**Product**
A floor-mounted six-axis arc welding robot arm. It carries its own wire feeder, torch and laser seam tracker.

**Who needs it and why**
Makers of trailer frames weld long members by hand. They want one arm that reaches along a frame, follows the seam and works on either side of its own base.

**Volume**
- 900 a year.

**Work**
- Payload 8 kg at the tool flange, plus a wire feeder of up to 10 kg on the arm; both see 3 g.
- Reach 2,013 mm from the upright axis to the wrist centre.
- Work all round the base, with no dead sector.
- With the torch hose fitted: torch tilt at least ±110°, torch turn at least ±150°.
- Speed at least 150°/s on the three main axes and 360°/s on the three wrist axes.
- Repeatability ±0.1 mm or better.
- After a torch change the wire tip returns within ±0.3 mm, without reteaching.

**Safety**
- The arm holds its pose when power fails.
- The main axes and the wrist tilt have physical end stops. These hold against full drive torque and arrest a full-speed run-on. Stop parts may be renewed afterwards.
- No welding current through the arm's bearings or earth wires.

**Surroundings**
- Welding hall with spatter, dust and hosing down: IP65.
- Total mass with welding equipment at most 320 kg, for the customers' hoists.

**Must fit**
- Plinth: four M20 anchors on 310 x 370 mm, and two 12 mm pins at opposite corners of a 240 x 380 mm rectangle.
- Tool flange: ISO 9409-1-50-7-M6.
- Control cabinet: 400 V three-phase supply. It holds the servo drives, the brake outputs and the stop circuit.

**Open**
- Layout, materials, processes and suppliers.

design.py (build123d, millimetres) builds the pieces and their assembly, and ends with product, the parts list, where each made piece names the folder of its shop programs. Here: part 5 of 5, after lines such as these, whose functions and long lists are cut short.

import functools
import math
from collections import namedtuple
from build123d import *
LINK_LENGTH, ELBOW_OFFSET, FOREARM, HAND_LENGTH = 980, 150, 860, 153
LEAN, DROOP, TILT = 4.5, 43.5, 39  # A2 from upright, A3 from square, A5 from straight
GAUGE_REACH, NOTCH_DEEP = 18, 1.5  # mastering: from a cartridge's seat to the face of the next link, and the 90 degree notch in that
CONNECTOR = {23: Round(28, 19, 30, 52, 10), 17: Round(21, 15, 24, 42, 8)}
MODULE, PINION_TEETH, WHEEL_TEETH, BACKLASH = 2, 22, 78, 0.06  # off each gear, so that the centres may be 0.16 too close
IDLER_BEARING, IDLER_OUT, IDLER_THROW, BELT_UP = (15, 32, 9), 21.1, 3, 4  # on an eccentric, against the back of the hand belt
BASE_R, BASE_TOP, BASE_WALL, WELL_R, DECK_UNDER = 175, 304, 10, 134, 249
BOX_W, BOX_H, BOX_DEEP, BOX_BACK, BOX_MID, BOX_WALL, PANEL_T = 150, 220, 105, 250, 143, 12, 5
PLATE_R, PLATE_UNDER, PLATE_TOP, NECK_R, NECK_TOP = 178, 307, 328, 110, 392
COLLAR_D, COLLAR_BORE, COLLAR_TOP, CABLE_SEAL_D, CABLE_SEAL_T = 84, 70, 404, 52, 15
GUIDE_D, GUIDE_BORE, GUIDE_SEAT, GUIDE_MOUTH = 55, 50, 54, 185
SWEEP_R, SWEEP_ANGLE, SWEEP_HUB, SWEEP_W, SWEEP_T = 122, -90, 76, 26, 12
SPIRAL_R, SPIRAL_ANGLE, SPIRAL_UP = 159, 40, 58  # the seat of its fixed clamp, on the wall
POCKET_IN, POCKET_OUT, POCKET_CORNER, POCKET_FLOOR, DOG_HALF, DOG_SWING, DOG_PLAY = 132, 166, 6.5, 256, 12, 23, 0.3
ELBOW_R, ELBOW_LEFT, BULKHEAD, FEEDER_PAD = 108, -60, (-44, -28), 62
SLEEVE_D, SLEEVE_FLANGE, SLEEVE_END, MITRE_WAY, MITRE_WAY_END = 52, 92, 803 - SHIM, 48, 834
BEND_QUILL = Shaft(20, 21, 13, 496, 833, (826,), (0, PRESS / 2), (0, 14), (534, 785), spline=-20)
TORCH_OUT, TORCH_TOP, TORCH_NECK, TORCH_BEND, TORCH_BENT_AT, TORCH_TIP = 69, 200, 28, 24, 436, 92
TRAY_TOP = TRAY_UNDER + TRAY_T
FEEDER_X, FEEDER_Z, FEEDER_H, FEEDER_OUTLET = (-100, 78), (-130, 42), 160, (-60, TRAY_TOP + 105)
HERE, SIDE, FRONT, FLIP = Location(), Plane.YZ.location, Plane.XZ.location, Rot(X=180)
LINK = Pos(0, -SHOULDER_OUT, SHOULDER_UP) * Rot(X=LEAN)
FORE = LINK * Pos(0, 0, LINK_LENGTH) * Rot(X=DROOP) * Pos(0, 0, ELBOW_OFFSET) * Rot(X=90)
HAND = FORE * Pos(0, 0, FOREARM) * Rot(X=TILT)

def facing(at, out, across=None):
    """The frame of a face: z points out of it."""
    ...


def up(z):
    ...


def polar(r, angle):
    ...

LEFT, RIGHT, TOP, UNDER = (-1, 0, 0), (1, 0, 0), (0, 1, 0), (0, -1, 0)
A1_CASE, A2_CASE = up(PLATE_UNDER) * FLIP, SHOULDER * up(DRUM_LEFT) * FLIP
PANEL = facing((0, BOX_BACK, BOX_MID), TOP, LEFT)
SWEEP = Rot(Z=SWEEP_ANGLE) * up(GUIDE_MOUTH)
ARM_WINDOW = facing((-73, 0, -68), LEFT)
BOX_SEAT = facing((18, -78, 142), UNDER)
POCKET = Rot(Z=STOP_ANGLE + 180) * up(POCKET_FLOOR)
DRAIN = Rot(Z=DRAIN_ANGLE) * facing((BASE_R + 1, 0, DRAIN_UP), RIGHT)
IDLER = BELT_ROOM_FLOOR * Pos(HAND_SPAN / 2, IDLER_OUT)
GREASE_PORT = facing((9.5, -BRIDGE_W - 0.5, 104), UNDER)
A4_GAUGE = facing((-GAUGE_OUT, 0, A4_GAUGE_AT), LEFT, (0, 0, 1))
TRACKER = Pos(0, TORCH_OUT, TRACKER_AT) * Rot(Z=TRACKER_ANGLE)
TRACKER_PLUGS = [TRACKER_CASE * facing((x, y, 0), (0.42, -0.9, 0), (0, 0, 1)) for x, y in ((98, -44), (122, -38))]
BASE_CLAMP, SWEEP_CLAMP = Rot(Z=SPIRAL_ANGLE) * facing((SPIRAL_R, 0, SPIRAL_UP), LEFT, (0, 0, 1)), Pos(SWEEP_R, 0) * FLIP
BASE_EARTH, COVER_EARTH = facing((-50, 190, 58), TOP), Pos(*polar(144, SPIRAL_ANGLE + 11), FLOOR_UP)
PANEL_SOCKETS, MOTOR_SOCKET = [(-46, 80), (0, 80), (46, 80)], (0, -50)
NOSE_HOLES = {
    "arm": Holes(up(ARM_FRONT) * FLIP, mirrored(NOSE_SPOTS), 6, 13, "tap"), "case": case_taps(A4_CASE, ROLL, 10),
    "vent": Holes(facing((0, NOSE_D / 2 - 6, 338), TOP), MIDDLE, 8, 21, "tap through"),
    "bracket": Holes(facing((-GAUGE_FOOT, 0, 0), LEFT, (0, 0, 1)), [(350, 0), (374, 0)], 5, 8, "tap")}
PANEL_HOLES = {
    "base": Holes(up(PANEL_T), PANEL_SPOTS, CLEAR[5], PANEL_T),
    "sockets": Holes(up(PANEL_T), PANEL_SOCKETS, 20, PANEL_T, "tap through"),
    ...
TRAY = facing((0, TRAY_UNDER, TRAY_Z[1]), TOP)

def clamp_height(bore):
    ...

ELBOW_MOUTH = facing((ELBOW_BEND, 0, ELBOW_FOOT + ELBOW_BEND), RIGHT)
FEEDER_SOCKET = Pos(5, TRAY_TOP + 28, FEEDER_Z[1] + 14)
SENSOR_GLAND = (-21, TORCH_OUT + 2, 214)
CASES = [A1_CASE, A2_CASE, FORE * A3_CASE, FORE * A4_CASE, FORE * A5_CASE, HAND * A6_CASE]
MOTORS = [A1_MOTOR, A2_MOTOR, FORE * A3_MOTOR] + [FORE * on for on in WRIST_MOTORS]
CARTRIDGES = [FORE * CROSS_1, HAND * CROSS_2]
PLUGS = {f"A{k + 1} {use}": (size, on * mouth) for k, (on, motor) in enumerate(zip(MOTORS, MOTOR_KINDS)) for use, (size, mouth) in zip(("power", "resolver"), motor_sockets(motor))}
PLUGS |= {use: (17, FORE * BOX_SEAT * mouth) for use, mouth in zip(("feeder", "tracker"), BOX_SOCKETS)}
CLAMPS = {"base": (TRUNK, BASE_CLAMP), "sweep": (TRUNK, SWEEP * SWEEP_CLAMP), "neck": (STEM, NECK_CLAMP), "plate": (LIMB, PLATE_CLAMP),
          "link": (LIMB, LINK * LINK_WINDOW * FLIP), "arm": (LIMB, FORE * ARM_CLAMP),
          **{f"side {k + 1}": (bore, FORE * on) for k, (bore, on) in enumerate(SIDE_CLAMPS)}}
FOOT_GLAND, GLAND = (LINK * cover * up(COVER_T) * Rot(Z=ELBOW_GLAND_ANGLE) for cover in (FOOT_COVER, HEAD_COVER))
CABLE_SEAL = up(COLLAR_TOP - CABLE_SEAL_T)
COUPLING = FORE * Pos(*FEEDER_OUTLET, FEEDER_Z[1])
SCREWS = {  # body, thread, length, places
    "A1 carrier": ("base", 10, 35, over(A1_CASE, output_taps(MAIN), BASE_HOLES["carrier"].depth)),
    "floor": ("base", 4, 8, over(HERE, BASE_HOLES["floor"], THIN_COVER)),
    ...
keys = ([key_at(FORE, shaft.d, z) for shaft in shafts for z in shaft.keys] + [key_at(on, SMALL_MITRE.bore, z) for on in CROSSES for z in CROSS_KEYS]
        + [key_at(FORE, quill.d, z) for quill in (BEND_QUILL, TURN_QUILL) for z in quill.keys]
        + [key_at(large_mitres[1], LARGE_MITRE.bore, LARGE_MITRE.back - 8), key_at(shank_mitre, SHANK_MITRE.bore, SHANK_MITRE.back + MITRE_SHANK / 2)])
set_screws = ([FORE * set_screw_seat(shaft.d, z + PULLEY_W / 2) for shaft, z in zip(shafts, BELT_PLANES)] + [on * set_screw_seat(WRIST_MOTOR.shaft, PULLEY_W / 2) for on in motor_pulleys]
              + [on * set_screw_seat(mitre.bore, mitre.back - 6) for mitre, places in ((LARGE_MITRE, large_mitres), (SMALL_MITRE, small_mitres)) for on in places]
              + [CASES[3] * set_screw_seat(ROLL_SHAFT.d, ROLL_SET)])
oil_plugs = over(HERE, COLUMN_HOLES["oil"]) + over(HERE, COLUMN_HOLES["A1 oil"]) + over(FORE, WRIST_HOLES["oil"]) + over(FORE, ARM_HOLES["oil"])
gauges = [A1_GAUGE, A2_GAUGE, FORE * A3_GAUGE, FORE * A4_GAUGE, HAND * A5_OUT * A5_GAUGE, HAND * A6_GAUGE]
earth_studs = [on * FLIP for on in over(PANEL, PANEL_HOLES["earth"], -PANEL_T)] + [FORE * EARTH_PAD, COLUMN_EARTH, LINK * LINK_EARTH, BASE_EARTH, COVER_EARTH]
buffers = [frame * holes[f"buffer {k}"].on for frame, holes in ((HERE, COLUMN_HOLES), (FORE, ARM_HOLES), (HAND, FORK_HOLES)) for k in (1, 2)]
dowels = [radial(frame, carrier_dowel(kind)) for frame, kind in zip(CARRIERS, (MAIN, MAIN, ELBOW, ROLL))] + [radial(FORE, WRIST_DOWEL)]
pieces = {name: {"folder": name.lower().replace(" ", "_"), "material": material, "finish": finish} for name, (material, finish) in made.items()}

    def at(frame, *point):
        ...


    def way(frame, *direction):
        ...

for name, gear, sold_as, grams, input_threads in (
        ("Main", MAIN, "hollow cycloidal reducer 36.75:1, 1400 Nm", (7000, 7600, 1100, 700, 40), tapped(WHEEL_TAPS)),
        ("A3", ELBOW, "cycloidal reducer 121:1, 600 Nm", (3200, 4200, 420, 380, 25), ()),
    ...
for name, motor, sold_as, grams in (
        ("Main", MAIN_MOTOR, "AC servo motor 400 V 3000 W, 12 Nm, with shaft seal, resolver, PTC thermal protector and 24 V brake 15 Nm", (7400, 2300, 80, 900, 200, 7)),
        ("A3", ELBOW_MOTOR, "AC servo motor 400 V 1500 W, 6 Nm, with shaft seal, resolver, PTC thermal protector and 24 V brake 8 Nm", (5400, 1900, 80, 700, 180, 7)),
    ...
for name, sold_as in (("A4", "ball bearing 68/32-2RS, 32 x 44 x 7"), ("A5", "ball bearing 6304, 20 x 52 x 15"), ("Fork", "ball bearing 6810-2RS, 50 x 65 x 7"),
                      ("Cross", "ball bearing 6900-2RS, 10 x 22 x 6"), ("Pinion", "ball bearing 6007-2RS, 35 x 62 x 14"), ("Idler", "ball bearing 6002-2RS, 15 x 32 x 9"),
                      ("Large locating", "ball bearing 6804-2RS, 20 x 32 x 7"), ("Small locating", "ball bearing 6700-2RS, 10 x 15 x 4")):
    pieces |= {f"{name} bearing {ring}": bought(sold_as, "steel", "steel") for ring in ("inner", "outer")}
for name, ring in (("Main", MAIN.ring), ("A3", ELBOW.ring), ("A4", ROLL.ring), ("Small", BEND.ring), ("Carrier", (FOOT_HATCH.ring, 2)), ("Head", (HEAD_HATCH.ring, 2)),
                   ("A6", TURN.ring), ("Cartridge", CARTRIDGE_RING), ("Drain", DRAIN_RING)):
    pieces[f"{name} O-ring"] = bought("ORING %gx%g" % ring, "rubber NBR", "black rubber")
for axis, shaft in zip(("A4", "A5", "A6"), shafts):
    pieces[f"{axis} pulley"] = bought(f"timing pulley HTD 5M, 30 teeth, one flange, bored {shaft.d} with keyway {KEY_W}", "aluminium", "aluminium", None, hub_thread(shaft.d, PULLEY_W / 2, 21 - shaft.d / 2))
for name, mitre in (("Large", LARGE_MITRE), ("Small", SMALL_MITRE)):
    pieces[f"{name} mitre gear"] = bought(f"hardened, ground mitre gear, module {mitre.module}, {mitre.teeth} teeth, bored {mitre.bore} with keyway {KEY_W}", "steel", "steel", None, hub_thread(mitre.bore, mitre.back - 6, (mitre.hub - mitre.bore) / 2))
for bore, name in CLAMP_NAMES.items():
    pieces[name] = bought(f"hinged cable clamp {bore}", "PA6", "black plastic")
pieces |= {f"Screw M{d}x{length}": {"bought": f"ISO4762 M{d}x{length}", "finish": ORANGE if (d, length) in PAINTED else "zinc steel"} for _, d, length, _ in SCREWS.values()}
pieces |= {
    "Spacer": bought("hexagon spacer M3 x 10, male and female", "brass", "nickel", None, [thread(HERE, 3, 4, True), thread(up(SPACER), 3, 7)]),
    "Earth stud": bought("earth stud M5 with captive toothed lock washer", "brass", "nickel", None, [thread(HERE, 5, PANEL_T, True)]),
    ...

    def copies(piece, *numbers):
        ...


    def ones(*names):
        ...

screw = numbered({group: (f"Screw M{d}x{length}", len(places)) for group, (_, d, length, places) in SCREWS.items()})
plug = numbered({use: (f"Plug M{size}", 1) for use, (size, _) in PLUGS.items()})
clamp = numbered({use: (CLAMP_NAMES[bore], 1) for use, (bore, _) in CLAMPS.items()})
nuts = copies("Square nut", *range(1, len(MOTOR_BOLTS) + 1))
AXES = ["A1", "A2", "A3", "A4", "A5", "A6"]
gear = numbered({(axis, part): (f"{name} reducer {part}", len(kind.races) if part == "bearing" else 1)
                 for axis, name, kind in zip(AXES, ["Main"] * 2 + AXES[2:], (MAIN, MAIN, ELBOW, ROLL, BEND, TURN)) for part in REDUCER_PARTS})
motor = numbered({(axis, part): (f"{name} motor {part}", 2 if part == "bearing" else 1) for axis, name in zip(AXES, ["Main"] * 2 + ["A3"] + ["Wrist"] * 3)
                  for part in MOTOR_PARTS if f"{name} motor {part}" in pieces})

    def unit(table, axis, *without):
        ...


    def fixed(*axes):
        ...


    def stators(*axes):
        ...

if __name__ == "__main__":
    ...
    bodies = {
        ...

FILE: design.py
        "column": ones("Column", "Tube seal", "Cable seal", "Stop pin", "Stop cover", "Guide tube", "Sweep arm", "Horn buffer", "Flank buffer") + copies("Mastering cartridge", 1, 2) + copies("Pinion bearing outer", 1, 2) + ["Earth stud-3"]
        + fixed("A1", "A2") + stators("A1", "A2") + copies("Main O-ring", 1, 2) + copies("Small O-ring", 1, 2) + copies("Oil plug", 1, 2, 3) + clamp["sweep"] + clamp["neck"] + clamp["plate"],
        "link": ones("Link arm", "Foot sealing cap", "Head sealing cap", "Foot cover", "Head cover", "Link cover", "Head O-ring", "Gland", "Elbow gland") + gear["A2", "carrier"] + gear["A3", "carrier"]
        + ["Carrier O-ring-2", "Drain O-ring-2", "Earth stud-4"] + copies("Tooling plug", *range(1, 9)) + copies("Joint dowel", 2, 3) + clamp["link"],
        "arm": ones("Arm housing", "Arm cover", "Motor plate", "A4 housing", "A4 bearing outer", "A3 O-ring", "A4 O-ring", "Interface box", "Feeder bracket", "Wire feeder", "Hose coupling")
        + ones("Nut retainer", "Gauge bracket", "Vent plug", "Feeder insulator") + copies("Tray bush", 1, 2, 3, 4) + copies("Tray washer", 1, 2, 3, 4) + nuts + copies("Buffer", 1, 2) + copies("Mastering cartridge", 3, 4)
        + fixed("A3", "A4") + stators(*AXES[2:]) + copies("Motor belt", 1, 2, 3) + copies("Branch clamp", 1, 2) + ["Small clamp-1", "Earth stud-2", "Oil plug-5", "Small O-ring-3"] + clamp["arm"] + plug["feeder"] + plug["tracker"],
        "wrist": ones("Extension", "Wrist body", "Bearing sleeve", "Shaft seal", "A5 bearing outer", "Cartridge", "Fork bearing inner") + gear["A4", "carrier"] + fixed("A5")
        + ones("Bearing shim", "Bearing spring", "Cross seal", "Cartridge O-ring") + copies("Joint dowel", 4, 5) + copies("Cross bearing outer", 1, 2) + ["Small O-ring-4", "Oil plug-4"],
        "hand": ones("Fork", "Fork bearing outer", "Bearing keeper", "Hand belt", "Belt cover") + gear["A5", "carrier"] + fixed("A6") + ones("Cheek dowel", "Cheek diamond pin") + copies("Cross bearing outer", 3, 4)
        + ones("Eccentric", "Idler bearing inner", "Grease plug", "A6 O-ring") + copies("Wrist buffer", 1, 2) + copies("Mastering cartridge", 5, 6) + ["Cartridge-2", "Bearing spring-2", "Cross seal-2", "Cartridge O-ring-2"],
        "idler": ones("Idler bearing outer"),
        "flange": ones("Tool flange", "A6 dowel", "Adapter", "Flange dowel", "Torch bracket", "Torch plate", "Torch mount", "Torch boot", "Torch neck", "Tracker arm", "Seam tracker")
        + gear["A6", "carrier"] + copies("Insulator", 1, 2) + ones("Torch dowel", "Torch diamond pin") + copies("Insulating bush", 1, 2, 3, 4),
        **{f"{axis} input": gear[axis, "input"] + copies("Main wheel", k) for k, axis in enumerate(AXES[:2], 1)},
        **{f"{axis} rotor": motor[axis, "rotor"] + ones(f"{axis} pinion") + copies("Pinion bearing inner", k) for k, axis in enumerate(AXES[:2], 1)},
        "A3 rotor": motor["A3", "rotor"] + gear["A3", "input"],
        **{f"{axis} rotor": motor[axis, "rotor"] + copies("Motor pulley", k) + copies("Set screw", k + 3) for k, axis in enumerate(AXES[3:], 1)},
        "A4 shaft": ones("A4 shaft", "A4 pulley", "A4 bearing inner", "Large needle bearing", "Large locating bearing outer") + gear["A4", "input"] + copies("Key", 1, 2) + copies("Set screw", 1, 12),
        "A5 shaft": ones("A5 shaft", "A5 quill", "A5 coupling", "A5 pulley", "A5 bearing inner", "Large mitre gear", "Large mitre shim", "Large locating bearing inner")
        + copies("Large snap ring", 1, 2) + copies("Bore snap ring", 1, 2) + copies("Small locating bearing outer", 1, 2)
        + copies("Small needle bearing", 1, 2, 3) + copies("Key", 3, 9) + copies("Set screw", 2, 7),
        "A6 shaft": ones("A6 shaft", "A6 quill", "A6 coupling", "A6 pulley", "Small mitre gear", "Small mitre shim")
        + copies("Small locating bearing inner", 1, 2) + copies("Small snap ring", 1, 2, 3, 4, 5) + copies("Key", 4, 10) + copies("Set screw", 3, 9),
        "A5 input": gear["A5", "input"] + ["Large mitre gear-2", "Large mitre shim-2", "Key-11", "Set screw-8"],
        **{f"cross shaft {k}": [f"{piece}-{k}" for piece in ("Cross shaft", "Hand pulley", "Pulley washer")] + copies("Small mitre gear", k + 1) + copies("Set screw", k + 9)
           + copies("Small mitre shim", k + 1) + copies("Key", 2 * k + 3, 2 * k + 4) + copies("Cross bearing inner", 2 * k - 1, 2 * k) for k in (1, 2)},
        "A6 input": gear["A6", "input"] + ["Shank mitre gear-1", "Small mitre shim-4", "Key-12"]}
    for group, (body, *_) in SCREWS.items():
        bodies[body] += screw[group]

    def hinge(name, on, moves, frame, limits=None, reads=0):
        return {"name": name, "type": "hinge", "on": on, "moves": moves, "at": at(frame), "axis": way(frame), **({"range": [v - reads for v in limits]} if limits else {})}

    # The ranges are those of the bare arm; with the hose package fitted, the controller holds A4 and A6 to about half a turn each way.
    joints = [
        hinge("A1", "base", "column", up(PLATE_UNDER), (-185, 185)),
        hinge("A2", "column", "link", A2_CASE * FLIP, (-173, 65), LEAN - 90),
        hinge("A3", "link", "arm", CASES[2] * FLIP, (-131, 168), DROOP + 90),
        hinge("A4", "arm", "wrist", CASES[3] * up(15), (-350, 350)),
        hinge("A5", "wrist", "hand", CASES[4] * up(24), (-130, 130), TILT),
        hinge("A6", "hand", "flange", CASES[5] * up(8), (-350, 350)),
        hinge("dog", "base", "dog", POCKET, (-DOG_SWING, DOG_SWING)),
        *[hinge(name, on, name, frame) for name, on, frame in (
            ("A1 input", "column", A1_CASE * FLIP), ("A2 input", "column", A2_CASE * FLIP),
            *[(f"{axis} rotor", "column" if axis in AXES[:2] else "arm", on * up(10)) for axis, on in zip(AXES, MOTORS)],
            ("A4 shaft", "arm", FORE * up(BULKHEAD[0])), ("A5 shaft", "wrist", FORE * up(SLEEVE_END)), ("A6 shaft", "wrist", FORE * up(BEND_QUILL.end)),
            ("A5 input", "wrist", CASES[4] * up(15)), ("cross shaft 1", "wrist", CARTRIDGES[0] * up(40) * FLIP), ("cross shaft 2", "hand", CARTRIDGES[1] * up(40) * FLIP),
            ("A6 input", "hand", CASES[5] * up(4)), ("idler", "hand", HAND * IDLER * up(BELT_UP) * FLIP))]]

    def couple(follows, drive, between, **how):
        return {"follows": follows, "drive": drive, "between": between, **how}

    couples = [
        *[couple(follows, axis, gear[axis, "input"] + gear[axis, "carrier"], ratio=ratio, unit=True)
          for axis, follows, ratio in zip(AXES, ("A1 input", "A2 input", "A3 rotor", "A4 shaft", "A5 input", "A6 input"), (-36.75, 36.75, -121, -50, -50, -35))],
        *[couple(f"{axis} rotor", f"{axis} input", [f"{axis} pinion-1", f"Main wheel-{k}"], ratio=-WHEEL_TEETH / PINION_TEETH) for k, axis in enumerate(AXES[:2], 1)],
        couple("A5 shaft", "A5 input", copies("Large mitre gear", 1, 2), ratio=1),
        couple("cross shaft 2", "A6 input", ["Small mitre gear-3", "Shank mitre gear-1"], ratio=1),
        couple("cross shaft 1", "cross shaft 2", copies("Hand pulley", 1, 2), belt="Hand belt-1"),
        couple("idler", "cross shaft 2", ["Idler bearing outer-1", "Hand pulley-2"], belt="Hand belt-1", crossed=True),
        couple("A6 shaft", "cross shaft 1", copies("Small mitre gear", 1, 2), ratio=-1),
        *[couple(f"{axis} rotor", f"{axis} shaft", [f"Motor pulley-{k}", f"{axis} pulley-1"], belt=f"Motor belt-{k}") for k, axis in enumerate(AXES[3:], 1)]]

    drives = [{"joint": axis, "by": motor[axis, "stator"] + motor[axis, "rotor"], "rated": rated, "peak": peak, "speed": speed, "brake": True, **more}
              for axis, rated, peak, speed, more in (("A1", 1300, 2900, 200, {}), ("A2", 1300, 2900, 175, {}), ("A3", 600, 1500, 190, {}),
                                                     ("A4", 75, 190, 430, {}), ("A5", 55, 130, 430, {"with": "A4"}), ("A6", 25, 55, 630, {"with": "A5"}))]  # A6 also with A4

    pressed = [("Tube seal-1", "Column-1"), ("Guide tube-1", "Column-1"), ("Cable seal-1", "Guide tube-1"), ("Stop pin-1", "Column-1"), ("Shaft seal-1", "Bearing sleeve-1"),
               ("Foot sealing cap-1", "Link arm-1"), ("Head sealing cap-1", "Link arm-1"), ("Large needle bearing-1", "A4 shaft-1"), ("Small needle bearing-3", "A5 quill-1"),
               ("A4 bearing inner-1", "A4 shaft-1"), ("A5 bearing inner-1", "A5 quill-1"), ("Fork bearing outer-1", "Fork-1"), ("Idler bearing inner-1", "Eccentric-1"),
               ("Flange dowel-1", "Tool flange-1"), ("A6 dowel-1", *gear["A6", "carrier"]), ("Joint dowel-5", "Wrist body-1"),
               *[(f"Joint dowel-{k}", *gear[axis, "carrier"]) for k, axis in enumerate(AXES[:4], 1)],
               *[(f"{place} {pin}-1", holder) for place, holder in (("Torch", "Torch bracket-1"), ("Cheek", "Fork-1")) for pin in ("dowel", "diamond pin")],
               *[pair for k in (1, 2) for pair in ((f"Small needle bearing-{k}", "A5 shaft-1"), (f"Pinion bearing inner-{k}", f"A{k} pinion-1"), (f"Cross seal-{k}", f"Cartridge-{k}"))],
               *[(f"Cross bearing inner-{k}", f"Cross shaft-{(k + 1) // 2}") for k in (1, 2, 3, 4)]]
    bonded = [("A5 coupling-1", "A5 quill-1"), ("A6 coupling-1", "A6 quill-1"), ("Shank mitre gear-1", *gear["A6", "input"]), ("Stop pad-1", "Base-1"), ("Stop pad-2", "Base-1")]
    joins = [[*pair, "press"] for pair in pressed] + [[*pair, "glue"] for pair in bonded] + [["Tracker arm-1", "Torch neck-1", "clamp"], ["Sweep arm-1", "Guide tube-1", "clamp"]]

    # ------------------------------------------------------------ order of assembly
    def put(names, frame=None, travel=60):
        """These copies come in against the frame's z; a negative travel brings them from the other side."""
        names = [names] if isinstance(names, str) else names
        return {"put": names, **({"from": way(frame if travel > 0 else frame * FLIP), "travel": abs(travel)} if frame else {})}

    def drive_in(*groups, past=2):
        return [put(screw[group], SCREWS[group][3][0], SCREWS[group][2] + past) for group in groups]

    def aside(name, steps, frame, travel):
        return [{"group": name, "steps": steps}, put("@" + name, frame, travel)]

    def from_below(names, frame):
        """These copies come up through the open floor of the base."""
        return {"put": names, "path": [way(frame, 0, 0, 60), [0, 0, -BASE_TOP]]}

    def by_pockets(group):
        """The screws of a flange go in sideways, three to a pocket."""
        return [{"put": screw[group][3 * k:3 * k + 3], "path": [way(FORE, 0, 0, -SCREWS[group][2] - 0.5), way(FORE, *polar(35, 45 + 90 * k), 0)]} for k in range(4)]

    def keyed(number):
        return put(f"Key-{number}", keys[number - 1], 4)

    def locked(number):
        return put(f"Set screw-{number}", set_screws[number - 1], 22)

    def cross_drive(k):
        on, rings = CARTRIDGES[k - 1], lambda n: [f"Cross bearing {ring}-{n}" for ring in ("inner", "outer")]
        return aside(f"cross drive {k}", [put(f"Cartridge-{k}"), put(f"Cartridge O-ring-{k}", on, -20), put(f"Cross seal-{k}", on, -20), put(rings(2 * k - 1), on, -30), put(f"Cross shaft-{k}", on, 70),
                                          put(f"Bearing spring-{k}", on, 30), put(rings(2 * k), on, 30), put(f"Small mitre shim-{k + 1}", on, -20),
                                          keyed(2 * k + 3), keyed(2 * k + 4), put(f"Small mitre gear-{k + 1}", on, -30), locked(k + 9)], on, 90) + drive_in(f"cartridge {k}")

    def dowelled(k):
        return put(f"Joint dowel-{k}", dowels[k - 1], 10)

    def main_gear(k, axis):
        on = CASES[k - 1]
        return aside(f"{axis} gear", [put(unit(gear, axis)), dowelled(k), put(f"Drain O-ring-{k}", on, 10), put(f"Main O-ring-{k}", on, -60), put(f"Main wheel-{k}", on, -30),
                                      *drive_in(f"{axis} wheel")], on, 220) + drive_in(f"{axis} case")

    def main_motor(k, axis):
        on = MOTORS[k - 1]
        pinion = aside(f"{axis} pinion", [put(f"{axis} pinion-1"), put([f"Pinion bearing {ring}-{k}" for ring in ("inner", "outer")], on, 80)], on, -40)
        return aside(f"{axis} drive", [put(unit(motor, axis)), put(f"Small O-ring-{k}", on, -50), *pinion, *drive_in(f"{axis} pinion")], on, 130) + drive_in(f"{axis} motor")

    def located(size, k, first, last, travel):
        """A locating bearing goes on between its two snap rings."""
        return [put(names, FORE, travel) for names in (f"{size} snap ring-{first}", [f"{size} locating bearing {ring}-{k}" for ring in ("inner", "outer")], f"{size} snap ring-{last}")]

    def shaft_pulley(k, axis):
        number = (1, 3, 4)[k - 1]
        key_in = {"put": [f"Key-{number}"], "path": [way(keys[number - 1], 0, 0, 2.5), way(FORE, 0, 0, -60)]}
        return [key_in, put(f"{axis} pulley-1", FORE, -60), locked(k), put(f"Motor belt-{k}", FORE, -60)]

    def wrist_motor(k, axis):
        """The motor enters its belt, is drawn outward in its slots until the belt is taut, and is screwed fast."""
        return aside(f"{axis} drive", [put(unit(motor, axis)), put(f"Motor pulley-{k}", FORE), locked(k + 3)], FORE, -70) + drive_in(f"{axis} motor", past=150)

    order = [
        put("Base-1"), put("Drain plug-1", DRAIN, 12), put("Cable tube-1", HERE), put("Carrier O-ring-1", HERE, 140), put(copies("Stop pad", 1, 2) + ["Stop dog-1"], HERE, 55),
        *aside("column", [put("Column-1"), put("Stop pin-1", A1_CASE, 40), put("Tube seal-1", A1_CASE, 90), put("Guide tube-1", A1_CASE, 110),
                          {"put": ["Stop cover-1"], "path": [[0, 0, 13], [-15, -45, 0], [-30, -45, 0]]}, {"put": screw["stop cover"], "path": [[0, 0, 15], [0, -200, 0]]},
                          put("Horn buffer-1", buffers[0], 16), put("Flank buffer-1", buffers[1], 16), *main_gear(1, "A1"), *main_gear(2, "A2")], HERE, 240), *drive_in("A1 carrier"),
        {"group": "sweep arm", "steps": [put("Sweep arm-1"), put(clamp["sweep"], FLIP, 20), *drive_in("sweep clamp")]},
        {"put": ["@sweep arm"], "path": [[0, 0, -2 * SWEEP_T], way(SWEEP, -50, 0, 0), [0, 0, -GUIDE_MOUTH]]},
        from_below(screw["sweep arm"], SCREWS["sweep arm"][3][0]), from_below(clamp["base"], BASE_CLAMP), from_below(screw["base clamp"], BASE_CLAMP), put("Earth stud-5", BASE_EARTH, 70),
        *[put(f"Oil plug-{k}", oil_plugs[k - 1], 12) for k in (1, 2, 3)], put(clamp["neck"] + clamp["plate"] + ["Earth stud-3"], HERE, 16), *drive_in("column clamps"),
        *main_motor(1, "A1"), *main_motor(2, "A2"),
        *aside("link arm", [put("Link arm-1"), put(["Carrier O-ring-2", "Head O-ring-1"], SIDE, 15), put("Earth stud-4", SIDE, -100),
                            put(copies("Tooling plug", 1, 2, 3, 4), SIDE, 15), put(copies("Tooling plug", 5, 6, 7, 8), SIDE, -15)], SIDE, -80), *drive_in("foot"), put("Foot sealing cap-1", SIDE, -140),
        *aside("arm", [put("Arm housing-1"), *[put(f"Buffer-{k}", buffers[k + 1], 10) for k in (1, 2)],
                       *aside("A3 gear", [put(unit(gear, "A3")), dowelled(3), put("A3 O-ring-1", CASES[2], -60)], CASES[2], 110), *drive_in("A3 case")], SIDE, 80), *drive_in("head"),
        *aside("A3 drive", [put(unit(motor, "A3")), put("Small O-ring-3", MOTORS[2], -50)], MOTORS[2], 100), *drive_in("A3 motor", "A3 pinion"), put("Head sealing cap-1", SIDE, -140),
        put("Oil plug-5", oil_plugs[4], 12), put("A4 housing-1", FORE), *by_pockets("nose"), put("Vent plug-1", FORE * NOSE_HOLES["vent"].on, 16),

        *aside("A4 gear", [
            put("A4 shaft-1"), put("Large needle bearing-1", FORE, -35),
            *aside("middle shaft", [put("A5 shaft-1"), put("Small needle bearing-1", FORE, -20), put("Small needle bearing-2", FORE, 75), *located("Large", 1, 1, 2, 55),
                                    *aside("inner shaft", [put("A6 shaft-1"), *located("Small", 1, 1, 2, 35)], FORE, 550), put("Bore snap ring-1", FORE, 30)], FORE, 490),
            keyed(2), put(unit(gear, "A4"), FORE, 110), locked(12), put("A4 O-ring-1", FORE, -500)], FORE, 510), *drive_in("A4 case"),
        put(ones("A4 bearing inner", "A4 bearing outer"), FORE, -70), *shaft_pulley(1, "A4"), *shaft_pulley(2, "A5"), *shaft_pulley(3, "A6"),
        *aside("motor plate", [put("Motor plate-1"), put(nuts, FORE, 10), put("Nut retainer-1", FORE, 10)], FORE, -20), *drive_in("motor plate"),
        *wrist_motor(1, "A4"), *wrist_motor(2, "A5"), *wrist_motor(3, "A6"), put("Arm cover-1", FORE * ARM_WINDOW, 20), *drive_in("arm cover"),
        dowelled(4), put("Extension-1", FORE), *drive_in("extension"), put("Gauge bracket-1", FORE * A4_GAUGE, 10), *drive_in("gauge bracket"),
        *aside("wrist", [
            put("Wrist body-1"), dowelled(5),
            *aside("quills", [
                put("A5 quill-1"), put("Small needle bearing-3", FORE, 20),
                *aside("sleeve", [put("Bearing sleeve-1"), put("Shaft seal-1", FORE, 20)], FORE, 140), put("Bearing shim-1", FORE, 40),
                put(ones("A5 bearing inner", "A5 bearing outer"), FORE), put("Large mitre shim-1", FORE, 20), keyed(9), put("Large mitre gear-1", FORE, 30), locked(7),
                *aside("inner quill", [put("A6 quill-1"), put("Small snap ring-5", FORE, 20), put("Small mitre shim-1", FORE, 20), keyed(10), put("Small mitre gear-1", FORE, 30), locked(9)], FORE, 380),
                *located("Small", 2, 4, 3, -35), put("Bore snap ring-2", FORE, -30), put("A6 coupling-1", FORE, -25), put("A5 coupling-1", FORE, -75)], FORE, -160), *drive_in("sleeve"),
            *aside("A5 gear", [put(unit(gear, "A5")), put("Large mitre shim-2", CASES[4], -20), keyed(11),
                               put("Small O-ring-4", CASES[4], -30), put("Large mitre gear-2", CASES[4], -30), locked(8)], CASES[4], 60), *drive_in("A5 case"),
            *aside("fork", [put("Fork-1"), *[put(f"Wrist buffer-{k}", buffers[k + 3], 15) for k in (1, 2)]], HAND, 160), put(ones("Cheek dowel", "Cheek diamond pin"), CASES[4], 30), *drive_in("cheek"),
            *cross_drive(1), put(ones("Fork bearing inner", "Fork bearing outer"), CARTRIDGES[0], 40), put("Bearing keeper-1", CARTRIDGES[0], 40), *drive_in("keeper"), *cross_drive(2),
            *aside("A6 gear", [put(unit(gear, "A6")), put("A6 O-ring-1", HAND, -15), put("A6 dowel-1", HAND, 10),
                               *aside("A6 mitre", [put("Shank mitre gear-1"), put("Small mitre shim-4", HAND, 20), keyed(12)], HAND, -25)], HAND, 60), *drive_in("A6 case"),
            *aside("belt drive", [put(copies("Hand pulley", 1, 2)), {"put": ["Hand belt-1"], "in_place": "wound"}], CARTRIDGES[0], 40),  # the endless belt is laid round the loose pulleys
            put(copies("Pulley washer", 1, 2), CARTRIDGES[0], 20), *drive_in("pulley 1", "pulley 2"),
            *aside("idler", [put("Eccentric-1"), put(ones("Idler bearing inner", "Idler bearing outer"), CARTRIDGES[0], 20)], CARTRIDGES[0], 30), *drive_in("idler"),
            put("Belt cover-1", CARTRIDGES[0], 20), *drive_in("belt cover"),
            put("Tool flange-1", HAND, 30), *drive_in("flange"), put("Oil plug-4", oil_plugs[3], 12), put("Grease plug-1", HAND * GREASE_PORT, 10)], FORE, 300),
        *by_pockets("wrist"),
        *[put(f"Mastering cartridge-{k}", on, GAUGE_REACH + 3) for k, on in enumerate(gauges, 1)],
        put("Interface box-1", FORE * BOX_SEAT, 20), *drive_in("box"),
        *[put(clamp[use], CLAMPS[use][1], 10) for use in ("arm", "side 1", "side 2", "side 3")], *drive_in("clamp", "side clamp 1", "side clamp 2", "side clamp 3", past=10),
        put("Earth stud-2", earth_studs[1], 10),
        # The finished, tested cable set is drawn in here, from the base upward, while its whole way is open.
        put("Cable seal-1", HERE, 16), put("Foot cover-1", FOOT_GLAND, 20), put("Head cover-1", GLAND, 20), *drive_in("foot cover", "head cover"),
        put("Elbow gland-1", FOOT_GLAND, 20), put("Gland-1", GLAND, 20), *drive_in("foot gland", "head gland"),
        *aside("link cover", [put("Link cover-1"), put(clamp["link"], SIDE, 20), *drive_in("link clamp")], SIDE, -50), *drive_in("window"),
        *[put(plug[use], on, 20) for use, (_, on) in PLUGS.items()],
        *aside("connector plate", [put("Connector plate-1"), put(["Motor socket-1", "Earth bolt-1"] + copies("Panel socket", 1, 2, 3), PANEL, 20), *drive_in("motor socket"), put("Earth stud-1", PANEL, -10),
                                   put(copies("Spacer", 1, 2, 3, 4, 5), PANEL, -10), put("Resolver board-1", PANEL, -20), *drive_in("board")], PANEL, 60), *drive_in("panel"),
        *aside("base cover", [put("Base cover-1"), put("Earth stud-6", HERE, 10)], FLIP, 20), *drive_in("floor"),
        put("Feeder insulator-1", FORE * TRAY, 20), *aside("feeder", [put("Wire feeder-1"), put("Feeder bracket-1", FORE * TRAY, -40), *drive_in("feeder")], FORE * TRAY, 40),
        *[put(copies(piece, 1, 2, 3, 4), FORE * TRAY, 15) for piece in ("Tray bush", "Tray washer")], *drive_in("tray"), put("Hose coupling-1", FORE, 20),
        put("Flange dowel-1", HAND, 15), put("Adapter-1", HAND, 20), *drive_in("adapter"),
        *aside("bracket", [put("Torch bracket-1"), put(ones("Torch dowel", "Torch diamond pin"), HAND * FRONT, -15)], HAND * FRONT, -20), *drive_in("bracket"), put("Insulator-1", HAND * FRONT, -20),
        put(ones("Torch mount", "Torch boot", "Torch neck"), HAND * FRONT, -30), put(copies("Insulating bush", 1, 2, 3, 4), HAND * FRONT, 20),
        put("Insulator-2", HAND * FRONT, 10), put("Torch plate-1", HAND * FRONT, 10), *drive_in("torch"),
        {"put": ["Tracker arm-1"], "along": "Torch neck-1"}, *drive_in("pinch"), put("Seam tracker-1", HAND * TRACKER * SIDE, 60), *drive_in("tracker")]

    # ------------------------------------------------------------ wiring
    def clamp_hold(use):
        bore, on = CLAMPS[use]
        return {"by": clamp[use][0], "at": at(on, 0, 0, clamp_height(bore)), "along": way(on, 0, 1, 0)}

    def plug_end(use, on):
        size, mouth = PLUGS[use]
        return {"on": on, "drawn": plug[use][0], "by": "M23 6" if size == 23 else "M17 9", "at": at(mouth, 0, 0, CONNECTOR[size].long), "out": way(mouth),
                "after": plug[use][0], "keyed": "coded insert and label " + use}

    def motor_cable(k, section, d, amps):
        """Its screen ends on a clamp of X30 and on the shell of the plug; in X30 phases, brakes and earths stand apart."""
        cores = (("U", 3 * k - 2, "black", amps), ("V", 3 * k - 1, "brown", amps), ("PE", 30 + k, "green-yellow", 0),
                 ("BRAKE+", 17 + 2 * k, "red 0.5 mm2", 0.8), ("BRAKE-", 18 + 2 * k, "blue 0.5 mm2", 0.8), ("W", 3 * k, "grey", amps))
        return {"kind": f"6x{section} screened torsion robot cable 600 V", "d": d, "from": "X30", "to": f"A{k} power",
                "cores": [[net if net == "PE" else f"A{k}_{net}", str(pole), str(pin), colour, load] for pin, (net, pole, colour, load) in enumerate(cores, 1)]}

    COLOURS = ("white", "brown", "green", "yellow", "grey", "pink", "blue", "red", "black", "violet", "grey-pink", "red-blue", "white-green", "brown-green")

    def signal_cable(kind, d, start, end, nets, amps):
        return {"kind": kind + " screened torsion robot cable", "d": d, "from": start, "to": end, "cores": [[net, str(pin), str(pin), colour, amps] for pin, (net, colour) in enumerate(zip(nets, COLOURS), 1)]}

    def sleeved(*via):
        """In a closed, spatter-proof sleeve."""
        return {"via": list(via), "cover": "sleeve"}

    FEEDER_NETS = ("FEED+", "FEED-", "GAS+", "GAS-", "SHOCK1", "SHOCK2")
    TRACKER_NETS = ("TX+", "TX-", "RX+", "RX-", "TRACK_24V", "TRACK_0V", "LASER_ON", "LASER_RET")
    SPIRAL = [(126, 40), (115, 29), (108, 29), (102, 29), (96, 29), (90, 32), (90, 46), (96, 60), (102, 64), (102, 72), (104, 90), (108, 114), (116, 138)]  # radius and height, every 60 degrees
    inside_panel = [{"on": "Connector plate-1", "drawn": f"Panel socket-{k}", "by": "M17 8", "at": at(PANEL, x, y, PANEL_T - 10), "out": way(PANEL * FLIP), "keyed": f"coded insert {k}"}
                    for k, (x, y) in enumerate(PANEL_SOCKETS, 1)]
    harnesses = [
        {"name": "Cable set", "after": "Earth stud-2",
         "ends": {"X30": {"on": "Connector plate-1", "drawn": "Motor socket-1", "by": "heavy-duty 42", "amps": 16, "at": at(PANEL, *MOTOR_SOCKET, PANEL_T - 12), "out": way(PANEL * FLIP)},
                  "X41": inside_panel[0], "X42": inside_panel[1],
                  "earth": {"on": "Connector plate-1", "by": "ring M5", "at": at(PANEL, *PANEL_HOLES["earth"].spots[0], 0), "out": [0, 0, 1], "row": way(PANEL * FLIP)},
                  "arm earth": {"on": "Arm housing-1", "by": "ring M5", "at": at(earth_studs[1]), "out": way(FORE), "row": way(earth_studs[1])},
                  "column earth": {"on": "Column-1", "by": "ring M5", "at": at(earth_studs[2]), "out": [0, 1, 0], "row": way(earth_studs[2])},
                  "link earth": {"on": "Link arm-1", "by": "ring M5", "at": at(earth_studs[3]), "out": way(LINK), "row": way(earth_studs[3])},
                  "base earth": {"on": "Base-1", "by": "ring M5", "at": at(BASE_EARTH), "out": [0, 0, 1], "row": way(BASE_EARTH)},
                  "cover earth": {"on": "Base cover-1", "by": "ring M5", "at": at(COVER_EARTH), "out": [-0.8, 0.6, 0], "row": way(COVER_EARTH)},
                  **{f"J{k}": {"board": "Resolver board-1", "ref": f"J{k}", "keyed": f"label A{k}"} for k in range(1, 7)},
                  **{use: plug_end(use, motor[use[:2], "stator"][0] if use[0] == "A" else "Interface box-1") for use in PLUGS}},
         "holds": {**{use: clamp_hold(use) for use in CLAMPS}, "link": clamp_hold("link") | {"after": "@link cover"},
                   "seal": {"by": "Cable seal-1", "after": "Cable seal-1", "at": at(CABLE_SEAL, 0, 0, CABLE_SEAL_T / 2), "along": way(CABLE_SEAL)},
                   "foot": {"by": "Elbow gland-1", "after": "Elbow gland-1", "at": at(FOOT_GLAND * ELBOW_MOUTH, 0, 0, 7), "along": way(FOOT_GLAND * ELBOW_MOUTH)},
                   "head": {"by": "Gland-1", "after": "Gland-1", "at": at(GLAND, 0, 0, 8), "along": way(GLAND)}},
         "runs": [{"via": ["X30", 230, "base"], "cover": "ties"}, ["X41", 285, "base"], ["X42", 300, "base"],
                  *[[f"J{k}", length, "base"] for k, length in enumerate((280, 270, 260, 230, 220, 210), 1)],
                  ["X30", 75, "earth"], ["X30", 115, "base earth"], ["X30", 240, "cover earth"],
                  sleeved("base", 1540, *[[*polar(r, SPIRAL_ANGLE - 60 * k), z] for k, (r, z) in enumerate(SPIRAL, 1)], "sweep"),
                  sleeved("sweep", 500, at(SWEEP, 92, -50, -34), at(SWEEP, 36, -44, -40), at(SWEEP, 0, 0, 20), "seal"),
                  ["seal", 145, "neck"], ["neck", 185, "column earth"], ["link", 105, "link earth"],
                  sleeved("neck", 230, [-95, 150, 425], "plate", 675, [-205, 5, 395], [-265, -10, 480], "foot"),
                  sleeved("foot", 550, at(FOOT_GLAND, 12, 0, 37), at(FOOT_GLAND), at(LINK, -160, 0, 60), at(LINK, -175, 0, 200), "link"),
                  sleeved("link", 605, at(LINK, -155, 0, 890), "head"),
                  sleeved("head", 650, at(FORE, -290, -135, 60), at(FORE, -290, -100, 200), at(FORE, -205, -65, 290), at(FORE, -110, -80, 265), "arm"),
                  ["neck", 440, [-20, 165, 430], [70, 175, 400], [124, 110, 450], "A1 power"], ["neck", 375, [-20, 170, 440], [70, 180, 415], [120, 130, 450], "A1 resolver"],
                  ["seal", 205, "A2 power"], ["seal", 180, "A2 resolver"],
                  ["arm", 245, at(FORE, 35, -130, 195), at(FORE, 28, -160, 125), "A3 power"], ["arm", 250, at(FORE, 35, -125, 195), at(FORE, 35, -135, 120), "A3 resolver"],
                  ["arm", 320, at(FORE, 110, -125, 225), at(FORE, 165, -125, 170), "feeder"], ["arm", 275, at(FORE, 110, -125, 230), at(FORE, 150, -120, 190), "tracker"],
                  {"via": ["arm", 205, at(FORE, 55, -80, 205), "side 1", 135, "side 2"], "cover": "ties"},
                  ["side 2", 150, "A4 power"], ["side 2", 158, "A4 resolver"], ["side 2", 155, "A5 power"], ["side 2", 170, "A5 resolver"],
                  {"via": ["arm", 475, at(FORE, 30, -115, 215), at(FORE, -20, -130, 185), at(FORE, -80, -60, 175), at(FORE, -88, -10, 110), "side 3"], "cover": "ties"},
                  ["side 3", 190, "A6 power"], ["side 3", 185, "A6 resolver"], ["side 3", 85, "arm earth"]],
         "wires": [["PE", "X30.37", "earth.1", "2.5 mm2 green-yellow"], ["PE", "X30.41", "base earth.1", "2.5 mm2 green-yellow"], ["PE", "X30.42", "cover earth.1", "2.5 mm2 green-yellow"],
                   *[["PE", f"X30.{pole}", f"{casting} earth.1", "1.5 mm2 green-yellow flex"] for pole, casting in enumerate(("column", "link", "arm"), 38)]],
         "cables": [*[motor_cable(k, *size) for k, size in enumerate([(1.5, 10.5, 9)] * 2 + [(0.75, 8, 4.5)] + [(0.5, 7.2, 2)] * 3, 1)],
                    *[signal_cable("9x0.14 twisted", 5.4, f"J{k}", f"A{k} resolver", (f"EXC{k}_P", f"EXC{k}_N", f"SIN{k}_P", f"SIN{k}_N", f"COS{k}_P", f"COS{k}_N", f"PTC{k}", "GND", "GND"), 0.03)
                      for k in range(1, 7)],  # four pairs, and the screen's drain wire
                    signal_cable("3x2x0.5 twisted", 7.2, "X41", "feeder", FEEDER_NETS, 2.4),
                    signal_cable("4x2x0.14 twisted", 5.4, "X42", "tracker", TRACKER_NETS, 0.35)]},
        {"name": "Data lead", "after": screw["board"][-1], "ends": {"X31": inside_panel[2], "J7": {"board": "Resolver board-1", "ref": "J7"}},
         "runs": [{"via": ["X31", 115, "J7"], "cover": "twisted"}],
         "wires": [[net, f"X31.{pin}", f"J7.{pin}", f"AWG22 {colour}", amps] for pin, (net, colour, amps) in enumerate((("+24V", "red", 0.4), ("GND", "black", 0.4), ("BUS_A", "white", 0.05), ("BUS_B", "green", 0.05)), 1)]},
        {"name": "Feeder lead",
         "ends": {"box": {"on": "Interface box-1", "by": "mould", "at": at(FORE * BOX_SEAT, 26, -26, 8), "out": way(FORE * BOX_SEAT, *RIGHT)},
                  "feeder": {"on": "Wire feeder-1", "by": "M17 17", "at": at(FORE * FEEDER_SOCKET), "out": way(FORE)}},
         "runs": [["box", 400, at(FORE, 120, -60, 85), at(FORE, 110, 50, 80), at(FORE, 70, 125, 150), "feeder"]],
         "cables": [signal_cable("7x2x0.5 twisted", 9, "box", "feeder", FEEDER_NETS + TRACKER_NETS, 2.4)]}]

    # Supplies, all from the cabinet, whose two-channel stop circuit takes the torque off the drives and drops the brakes:
    #   six inverters on a 600 V link: A1, A2 9 A (27 A peak), A3 4.5 A (14 A), A4 to A6 2 A (6 A); X30, with 40 A contacts for A1 and A2 and 16 A for the others, and each motor's cable
    #   24 V brake outputs, 0.8 A each: two cores of the same cables
    #   24 V 0.4 A and the serial link of the resolver board: X31 and the data lead; the board reads each resolver and thermistor on J1 to J6
    #   42 V 2.4 A for the feeder, with gas valve and shock sensor: X41; 24 V 0.35 A and data for the tracker: X42; both to the interface box
    #   the feeder lead takes both on to the feeder, which loops the tracker's cores through to the lead on its side; its screen is bonded at the box only
    #   wire, gas and 350 A of welding current come overhead from the cell to the back of the feeder, and leave it by the hose package
    def led(body, frame, point, direction):
        return [body, at(frame, *point), way(frame, *Vector(direction).normalized())]

    SLEEVE_MOUTH = (0, 84, 62)
    TRACKER_WAY = [((25, 86, 62), (0.2, 0, 1)), ((30, 93, 132), (-0.3, 0.3, 1)), ((-16, 124, 193), (-0.7, 0.45, 1)), ((-80, 168, 285), (-0.3, 0.3, 1))]
    cables = [
        {"d": 42, "finish": "#4b473d fabric", "through": [
            led("arm", COUPLING, (0, 0, 120), (0, 0, 1)), led("arm", HERE, (-66, -735, 1466), (-0.1, -1, -0.4)), led("arm", HERE, (-90, -998, 1416), (-0.1, -1, -0.2)),
            led("arm", HERE, (-100, -1173, 1331), (0, -0.7, -0.8)),
            led("hand", HERE, (-80, -1192, 1182), (0.2, 0.35, -1)), led("hand", HERE, (-30, -1067, 1013), (0.3, 0.7, -0.9)),
            led("flange", HAND, SLEEVE_MOUTH, (0, -0.25, 1))]},
        {"d": 54, "finish": "zinc steel", "through": [  # the ring by which it hangs
            led("arm", HERE, (-98, -1117, 1376), (0, -0.85, -0.52)), led("arm", HERE, (-99, -1139, 1362), (0, -0.85, -0.52))]},
        {"d": 27, "finish": "black rubber", "through": [led("flange", HAND, SLEEVE_MOUTH, (0, -0.2, 1)), led("flange", HAND, (0, TORCH_OUT, TORCH_TOP), (0, 0, 1))]},
        *[{"d": 9, "finish": finish, "through": [*[led("flange", HAND * Pos(x, 0), *point) for point in TRACKER_WAY], led("flange", HAND * TRACKER * on, (0, 0, 52), (0, 0, -1))]}
          for x, finish, on in zip((-5, 5), ("#b5c46a plastic", "dark grey plastic"), TRACKER_PLUGS[::-1])],
        *[{"d": 20, "finish": "white plastic", "through": [led("flange", HAND * facing(point, along, Vector(TOP).cross(Vector(along))), (0, 0, z), (0, 0, 1)) for z in (-2, 2)]}
          for point, along in TRACKER_WAY[1:]],  # the ties round both leads
        {"d": 4, "finish": "black rubber", "through": [  # the shock sensor's lead, which is part of the hose package
            led("flange", HAND, (-18, 88, 62), (-0.2, 0, 1)), led("flange", HAND, (-20, 83, 133), (0, -0.15, 1)), led("flange", HAND, SENSOR_GLAND, (0, 0, 1))]},
        {"d": 8, "finish": "#b5c46a plastic", "through": [led("arm", FORE, (FEEDER_X[1], TRAY_TOP + 7, -110), (1, -0.5, 0.5)), led("arm", FORE, (74, 56, -40), (-0.1, 0, 1)), led("arm", FORE, (62, 56, 140), (-0.1, 0.1, 1)),
                                                        led("arm", FORE, (20, 95, 250), (-0.5, 0.5, 1)), led("arm", HERE, (-56, -735, 1456), (-0.3, -1, -0.3))]}]

    product = {
        "name": "Six-axis arc welding robot, 8 kg, 2013 mm",
        "yearly": 900,
        "pieces": pieces, "bodies": bodies, "joins": joins, "joints": joints, "couples": couples, "drives": drives,
        "followers": [{"joint": "dog", "between": ["Stop dog-1", "Stop pin-1"], "pushed": True}],
        "stops": [{"joint": "dog", "at": side * DOG_SWING, "between": ["Stop dog-1", f"Stop pad-{k}"]} for k, side in ((1, 1), (2, -1))],
        "tools": [{"on": "Tool flange-1", "at": at(HAND, 0, 0, HAND_LENGTH), "payload_kg": 8}],
        "harnesses": harnesses, "cables": cables, "order": order,
        "show": [{"move": {"A1": -30, "A2": -8, "A3": -14, "A4": 20, "A5": 22, "A6": -30}, "seconds": 1.2},
                 {"move": {"A1": -22, "A2": 12, "A3": -14, "A4": 0, "A5": 2, "A6": -22}, "seconds": 0.8},
                 {"move": {"A1": 0, "A2": 7, "A3": -8, "A5": 1, "A6": 0}, "seconds": 1.2, "steady": True},
                 {"move": {"A1": 22, "A2": 12, "A3": -14, "A5": 2, "A6": 22}, "seconds": 1.2, "steady": True},
                 {"move": {"A1": 40, "A2": 10, "A3": -50, "A4": -25, "A5": 62, "A6": 40}, "seconds": 1},
                 {"move": {"A1": 20, "A2": 5, "A3": -5, "A4": 15, "A5": -70, "A6": 10}, "seconds": 1.2},
                 {"move": {axis: 0 for axis in AXES}, "seconds": 1}],
        "stands": False, "mounted": ["Base-1"],
        "spec": {"grams": 260000 + 11000,  # the arm, and an estimate for the welding equipment
                 "ip": 65,  # covers and plates lie in liquid gasket; the harness leaves base and link arm through a seal and two glands
                 "loads": [{"on": "Tool flange-1", "newtons": 240, "way": [0, 0, -1]}, {"on": "Feeder bracket-1", "newtons": 300, "way": [0, 0, -1]}],  # 8 kg and 10 kg at 3 g
                 "volts": 400, "mates": [["Tool flange-1", "PCD 50"]]}}
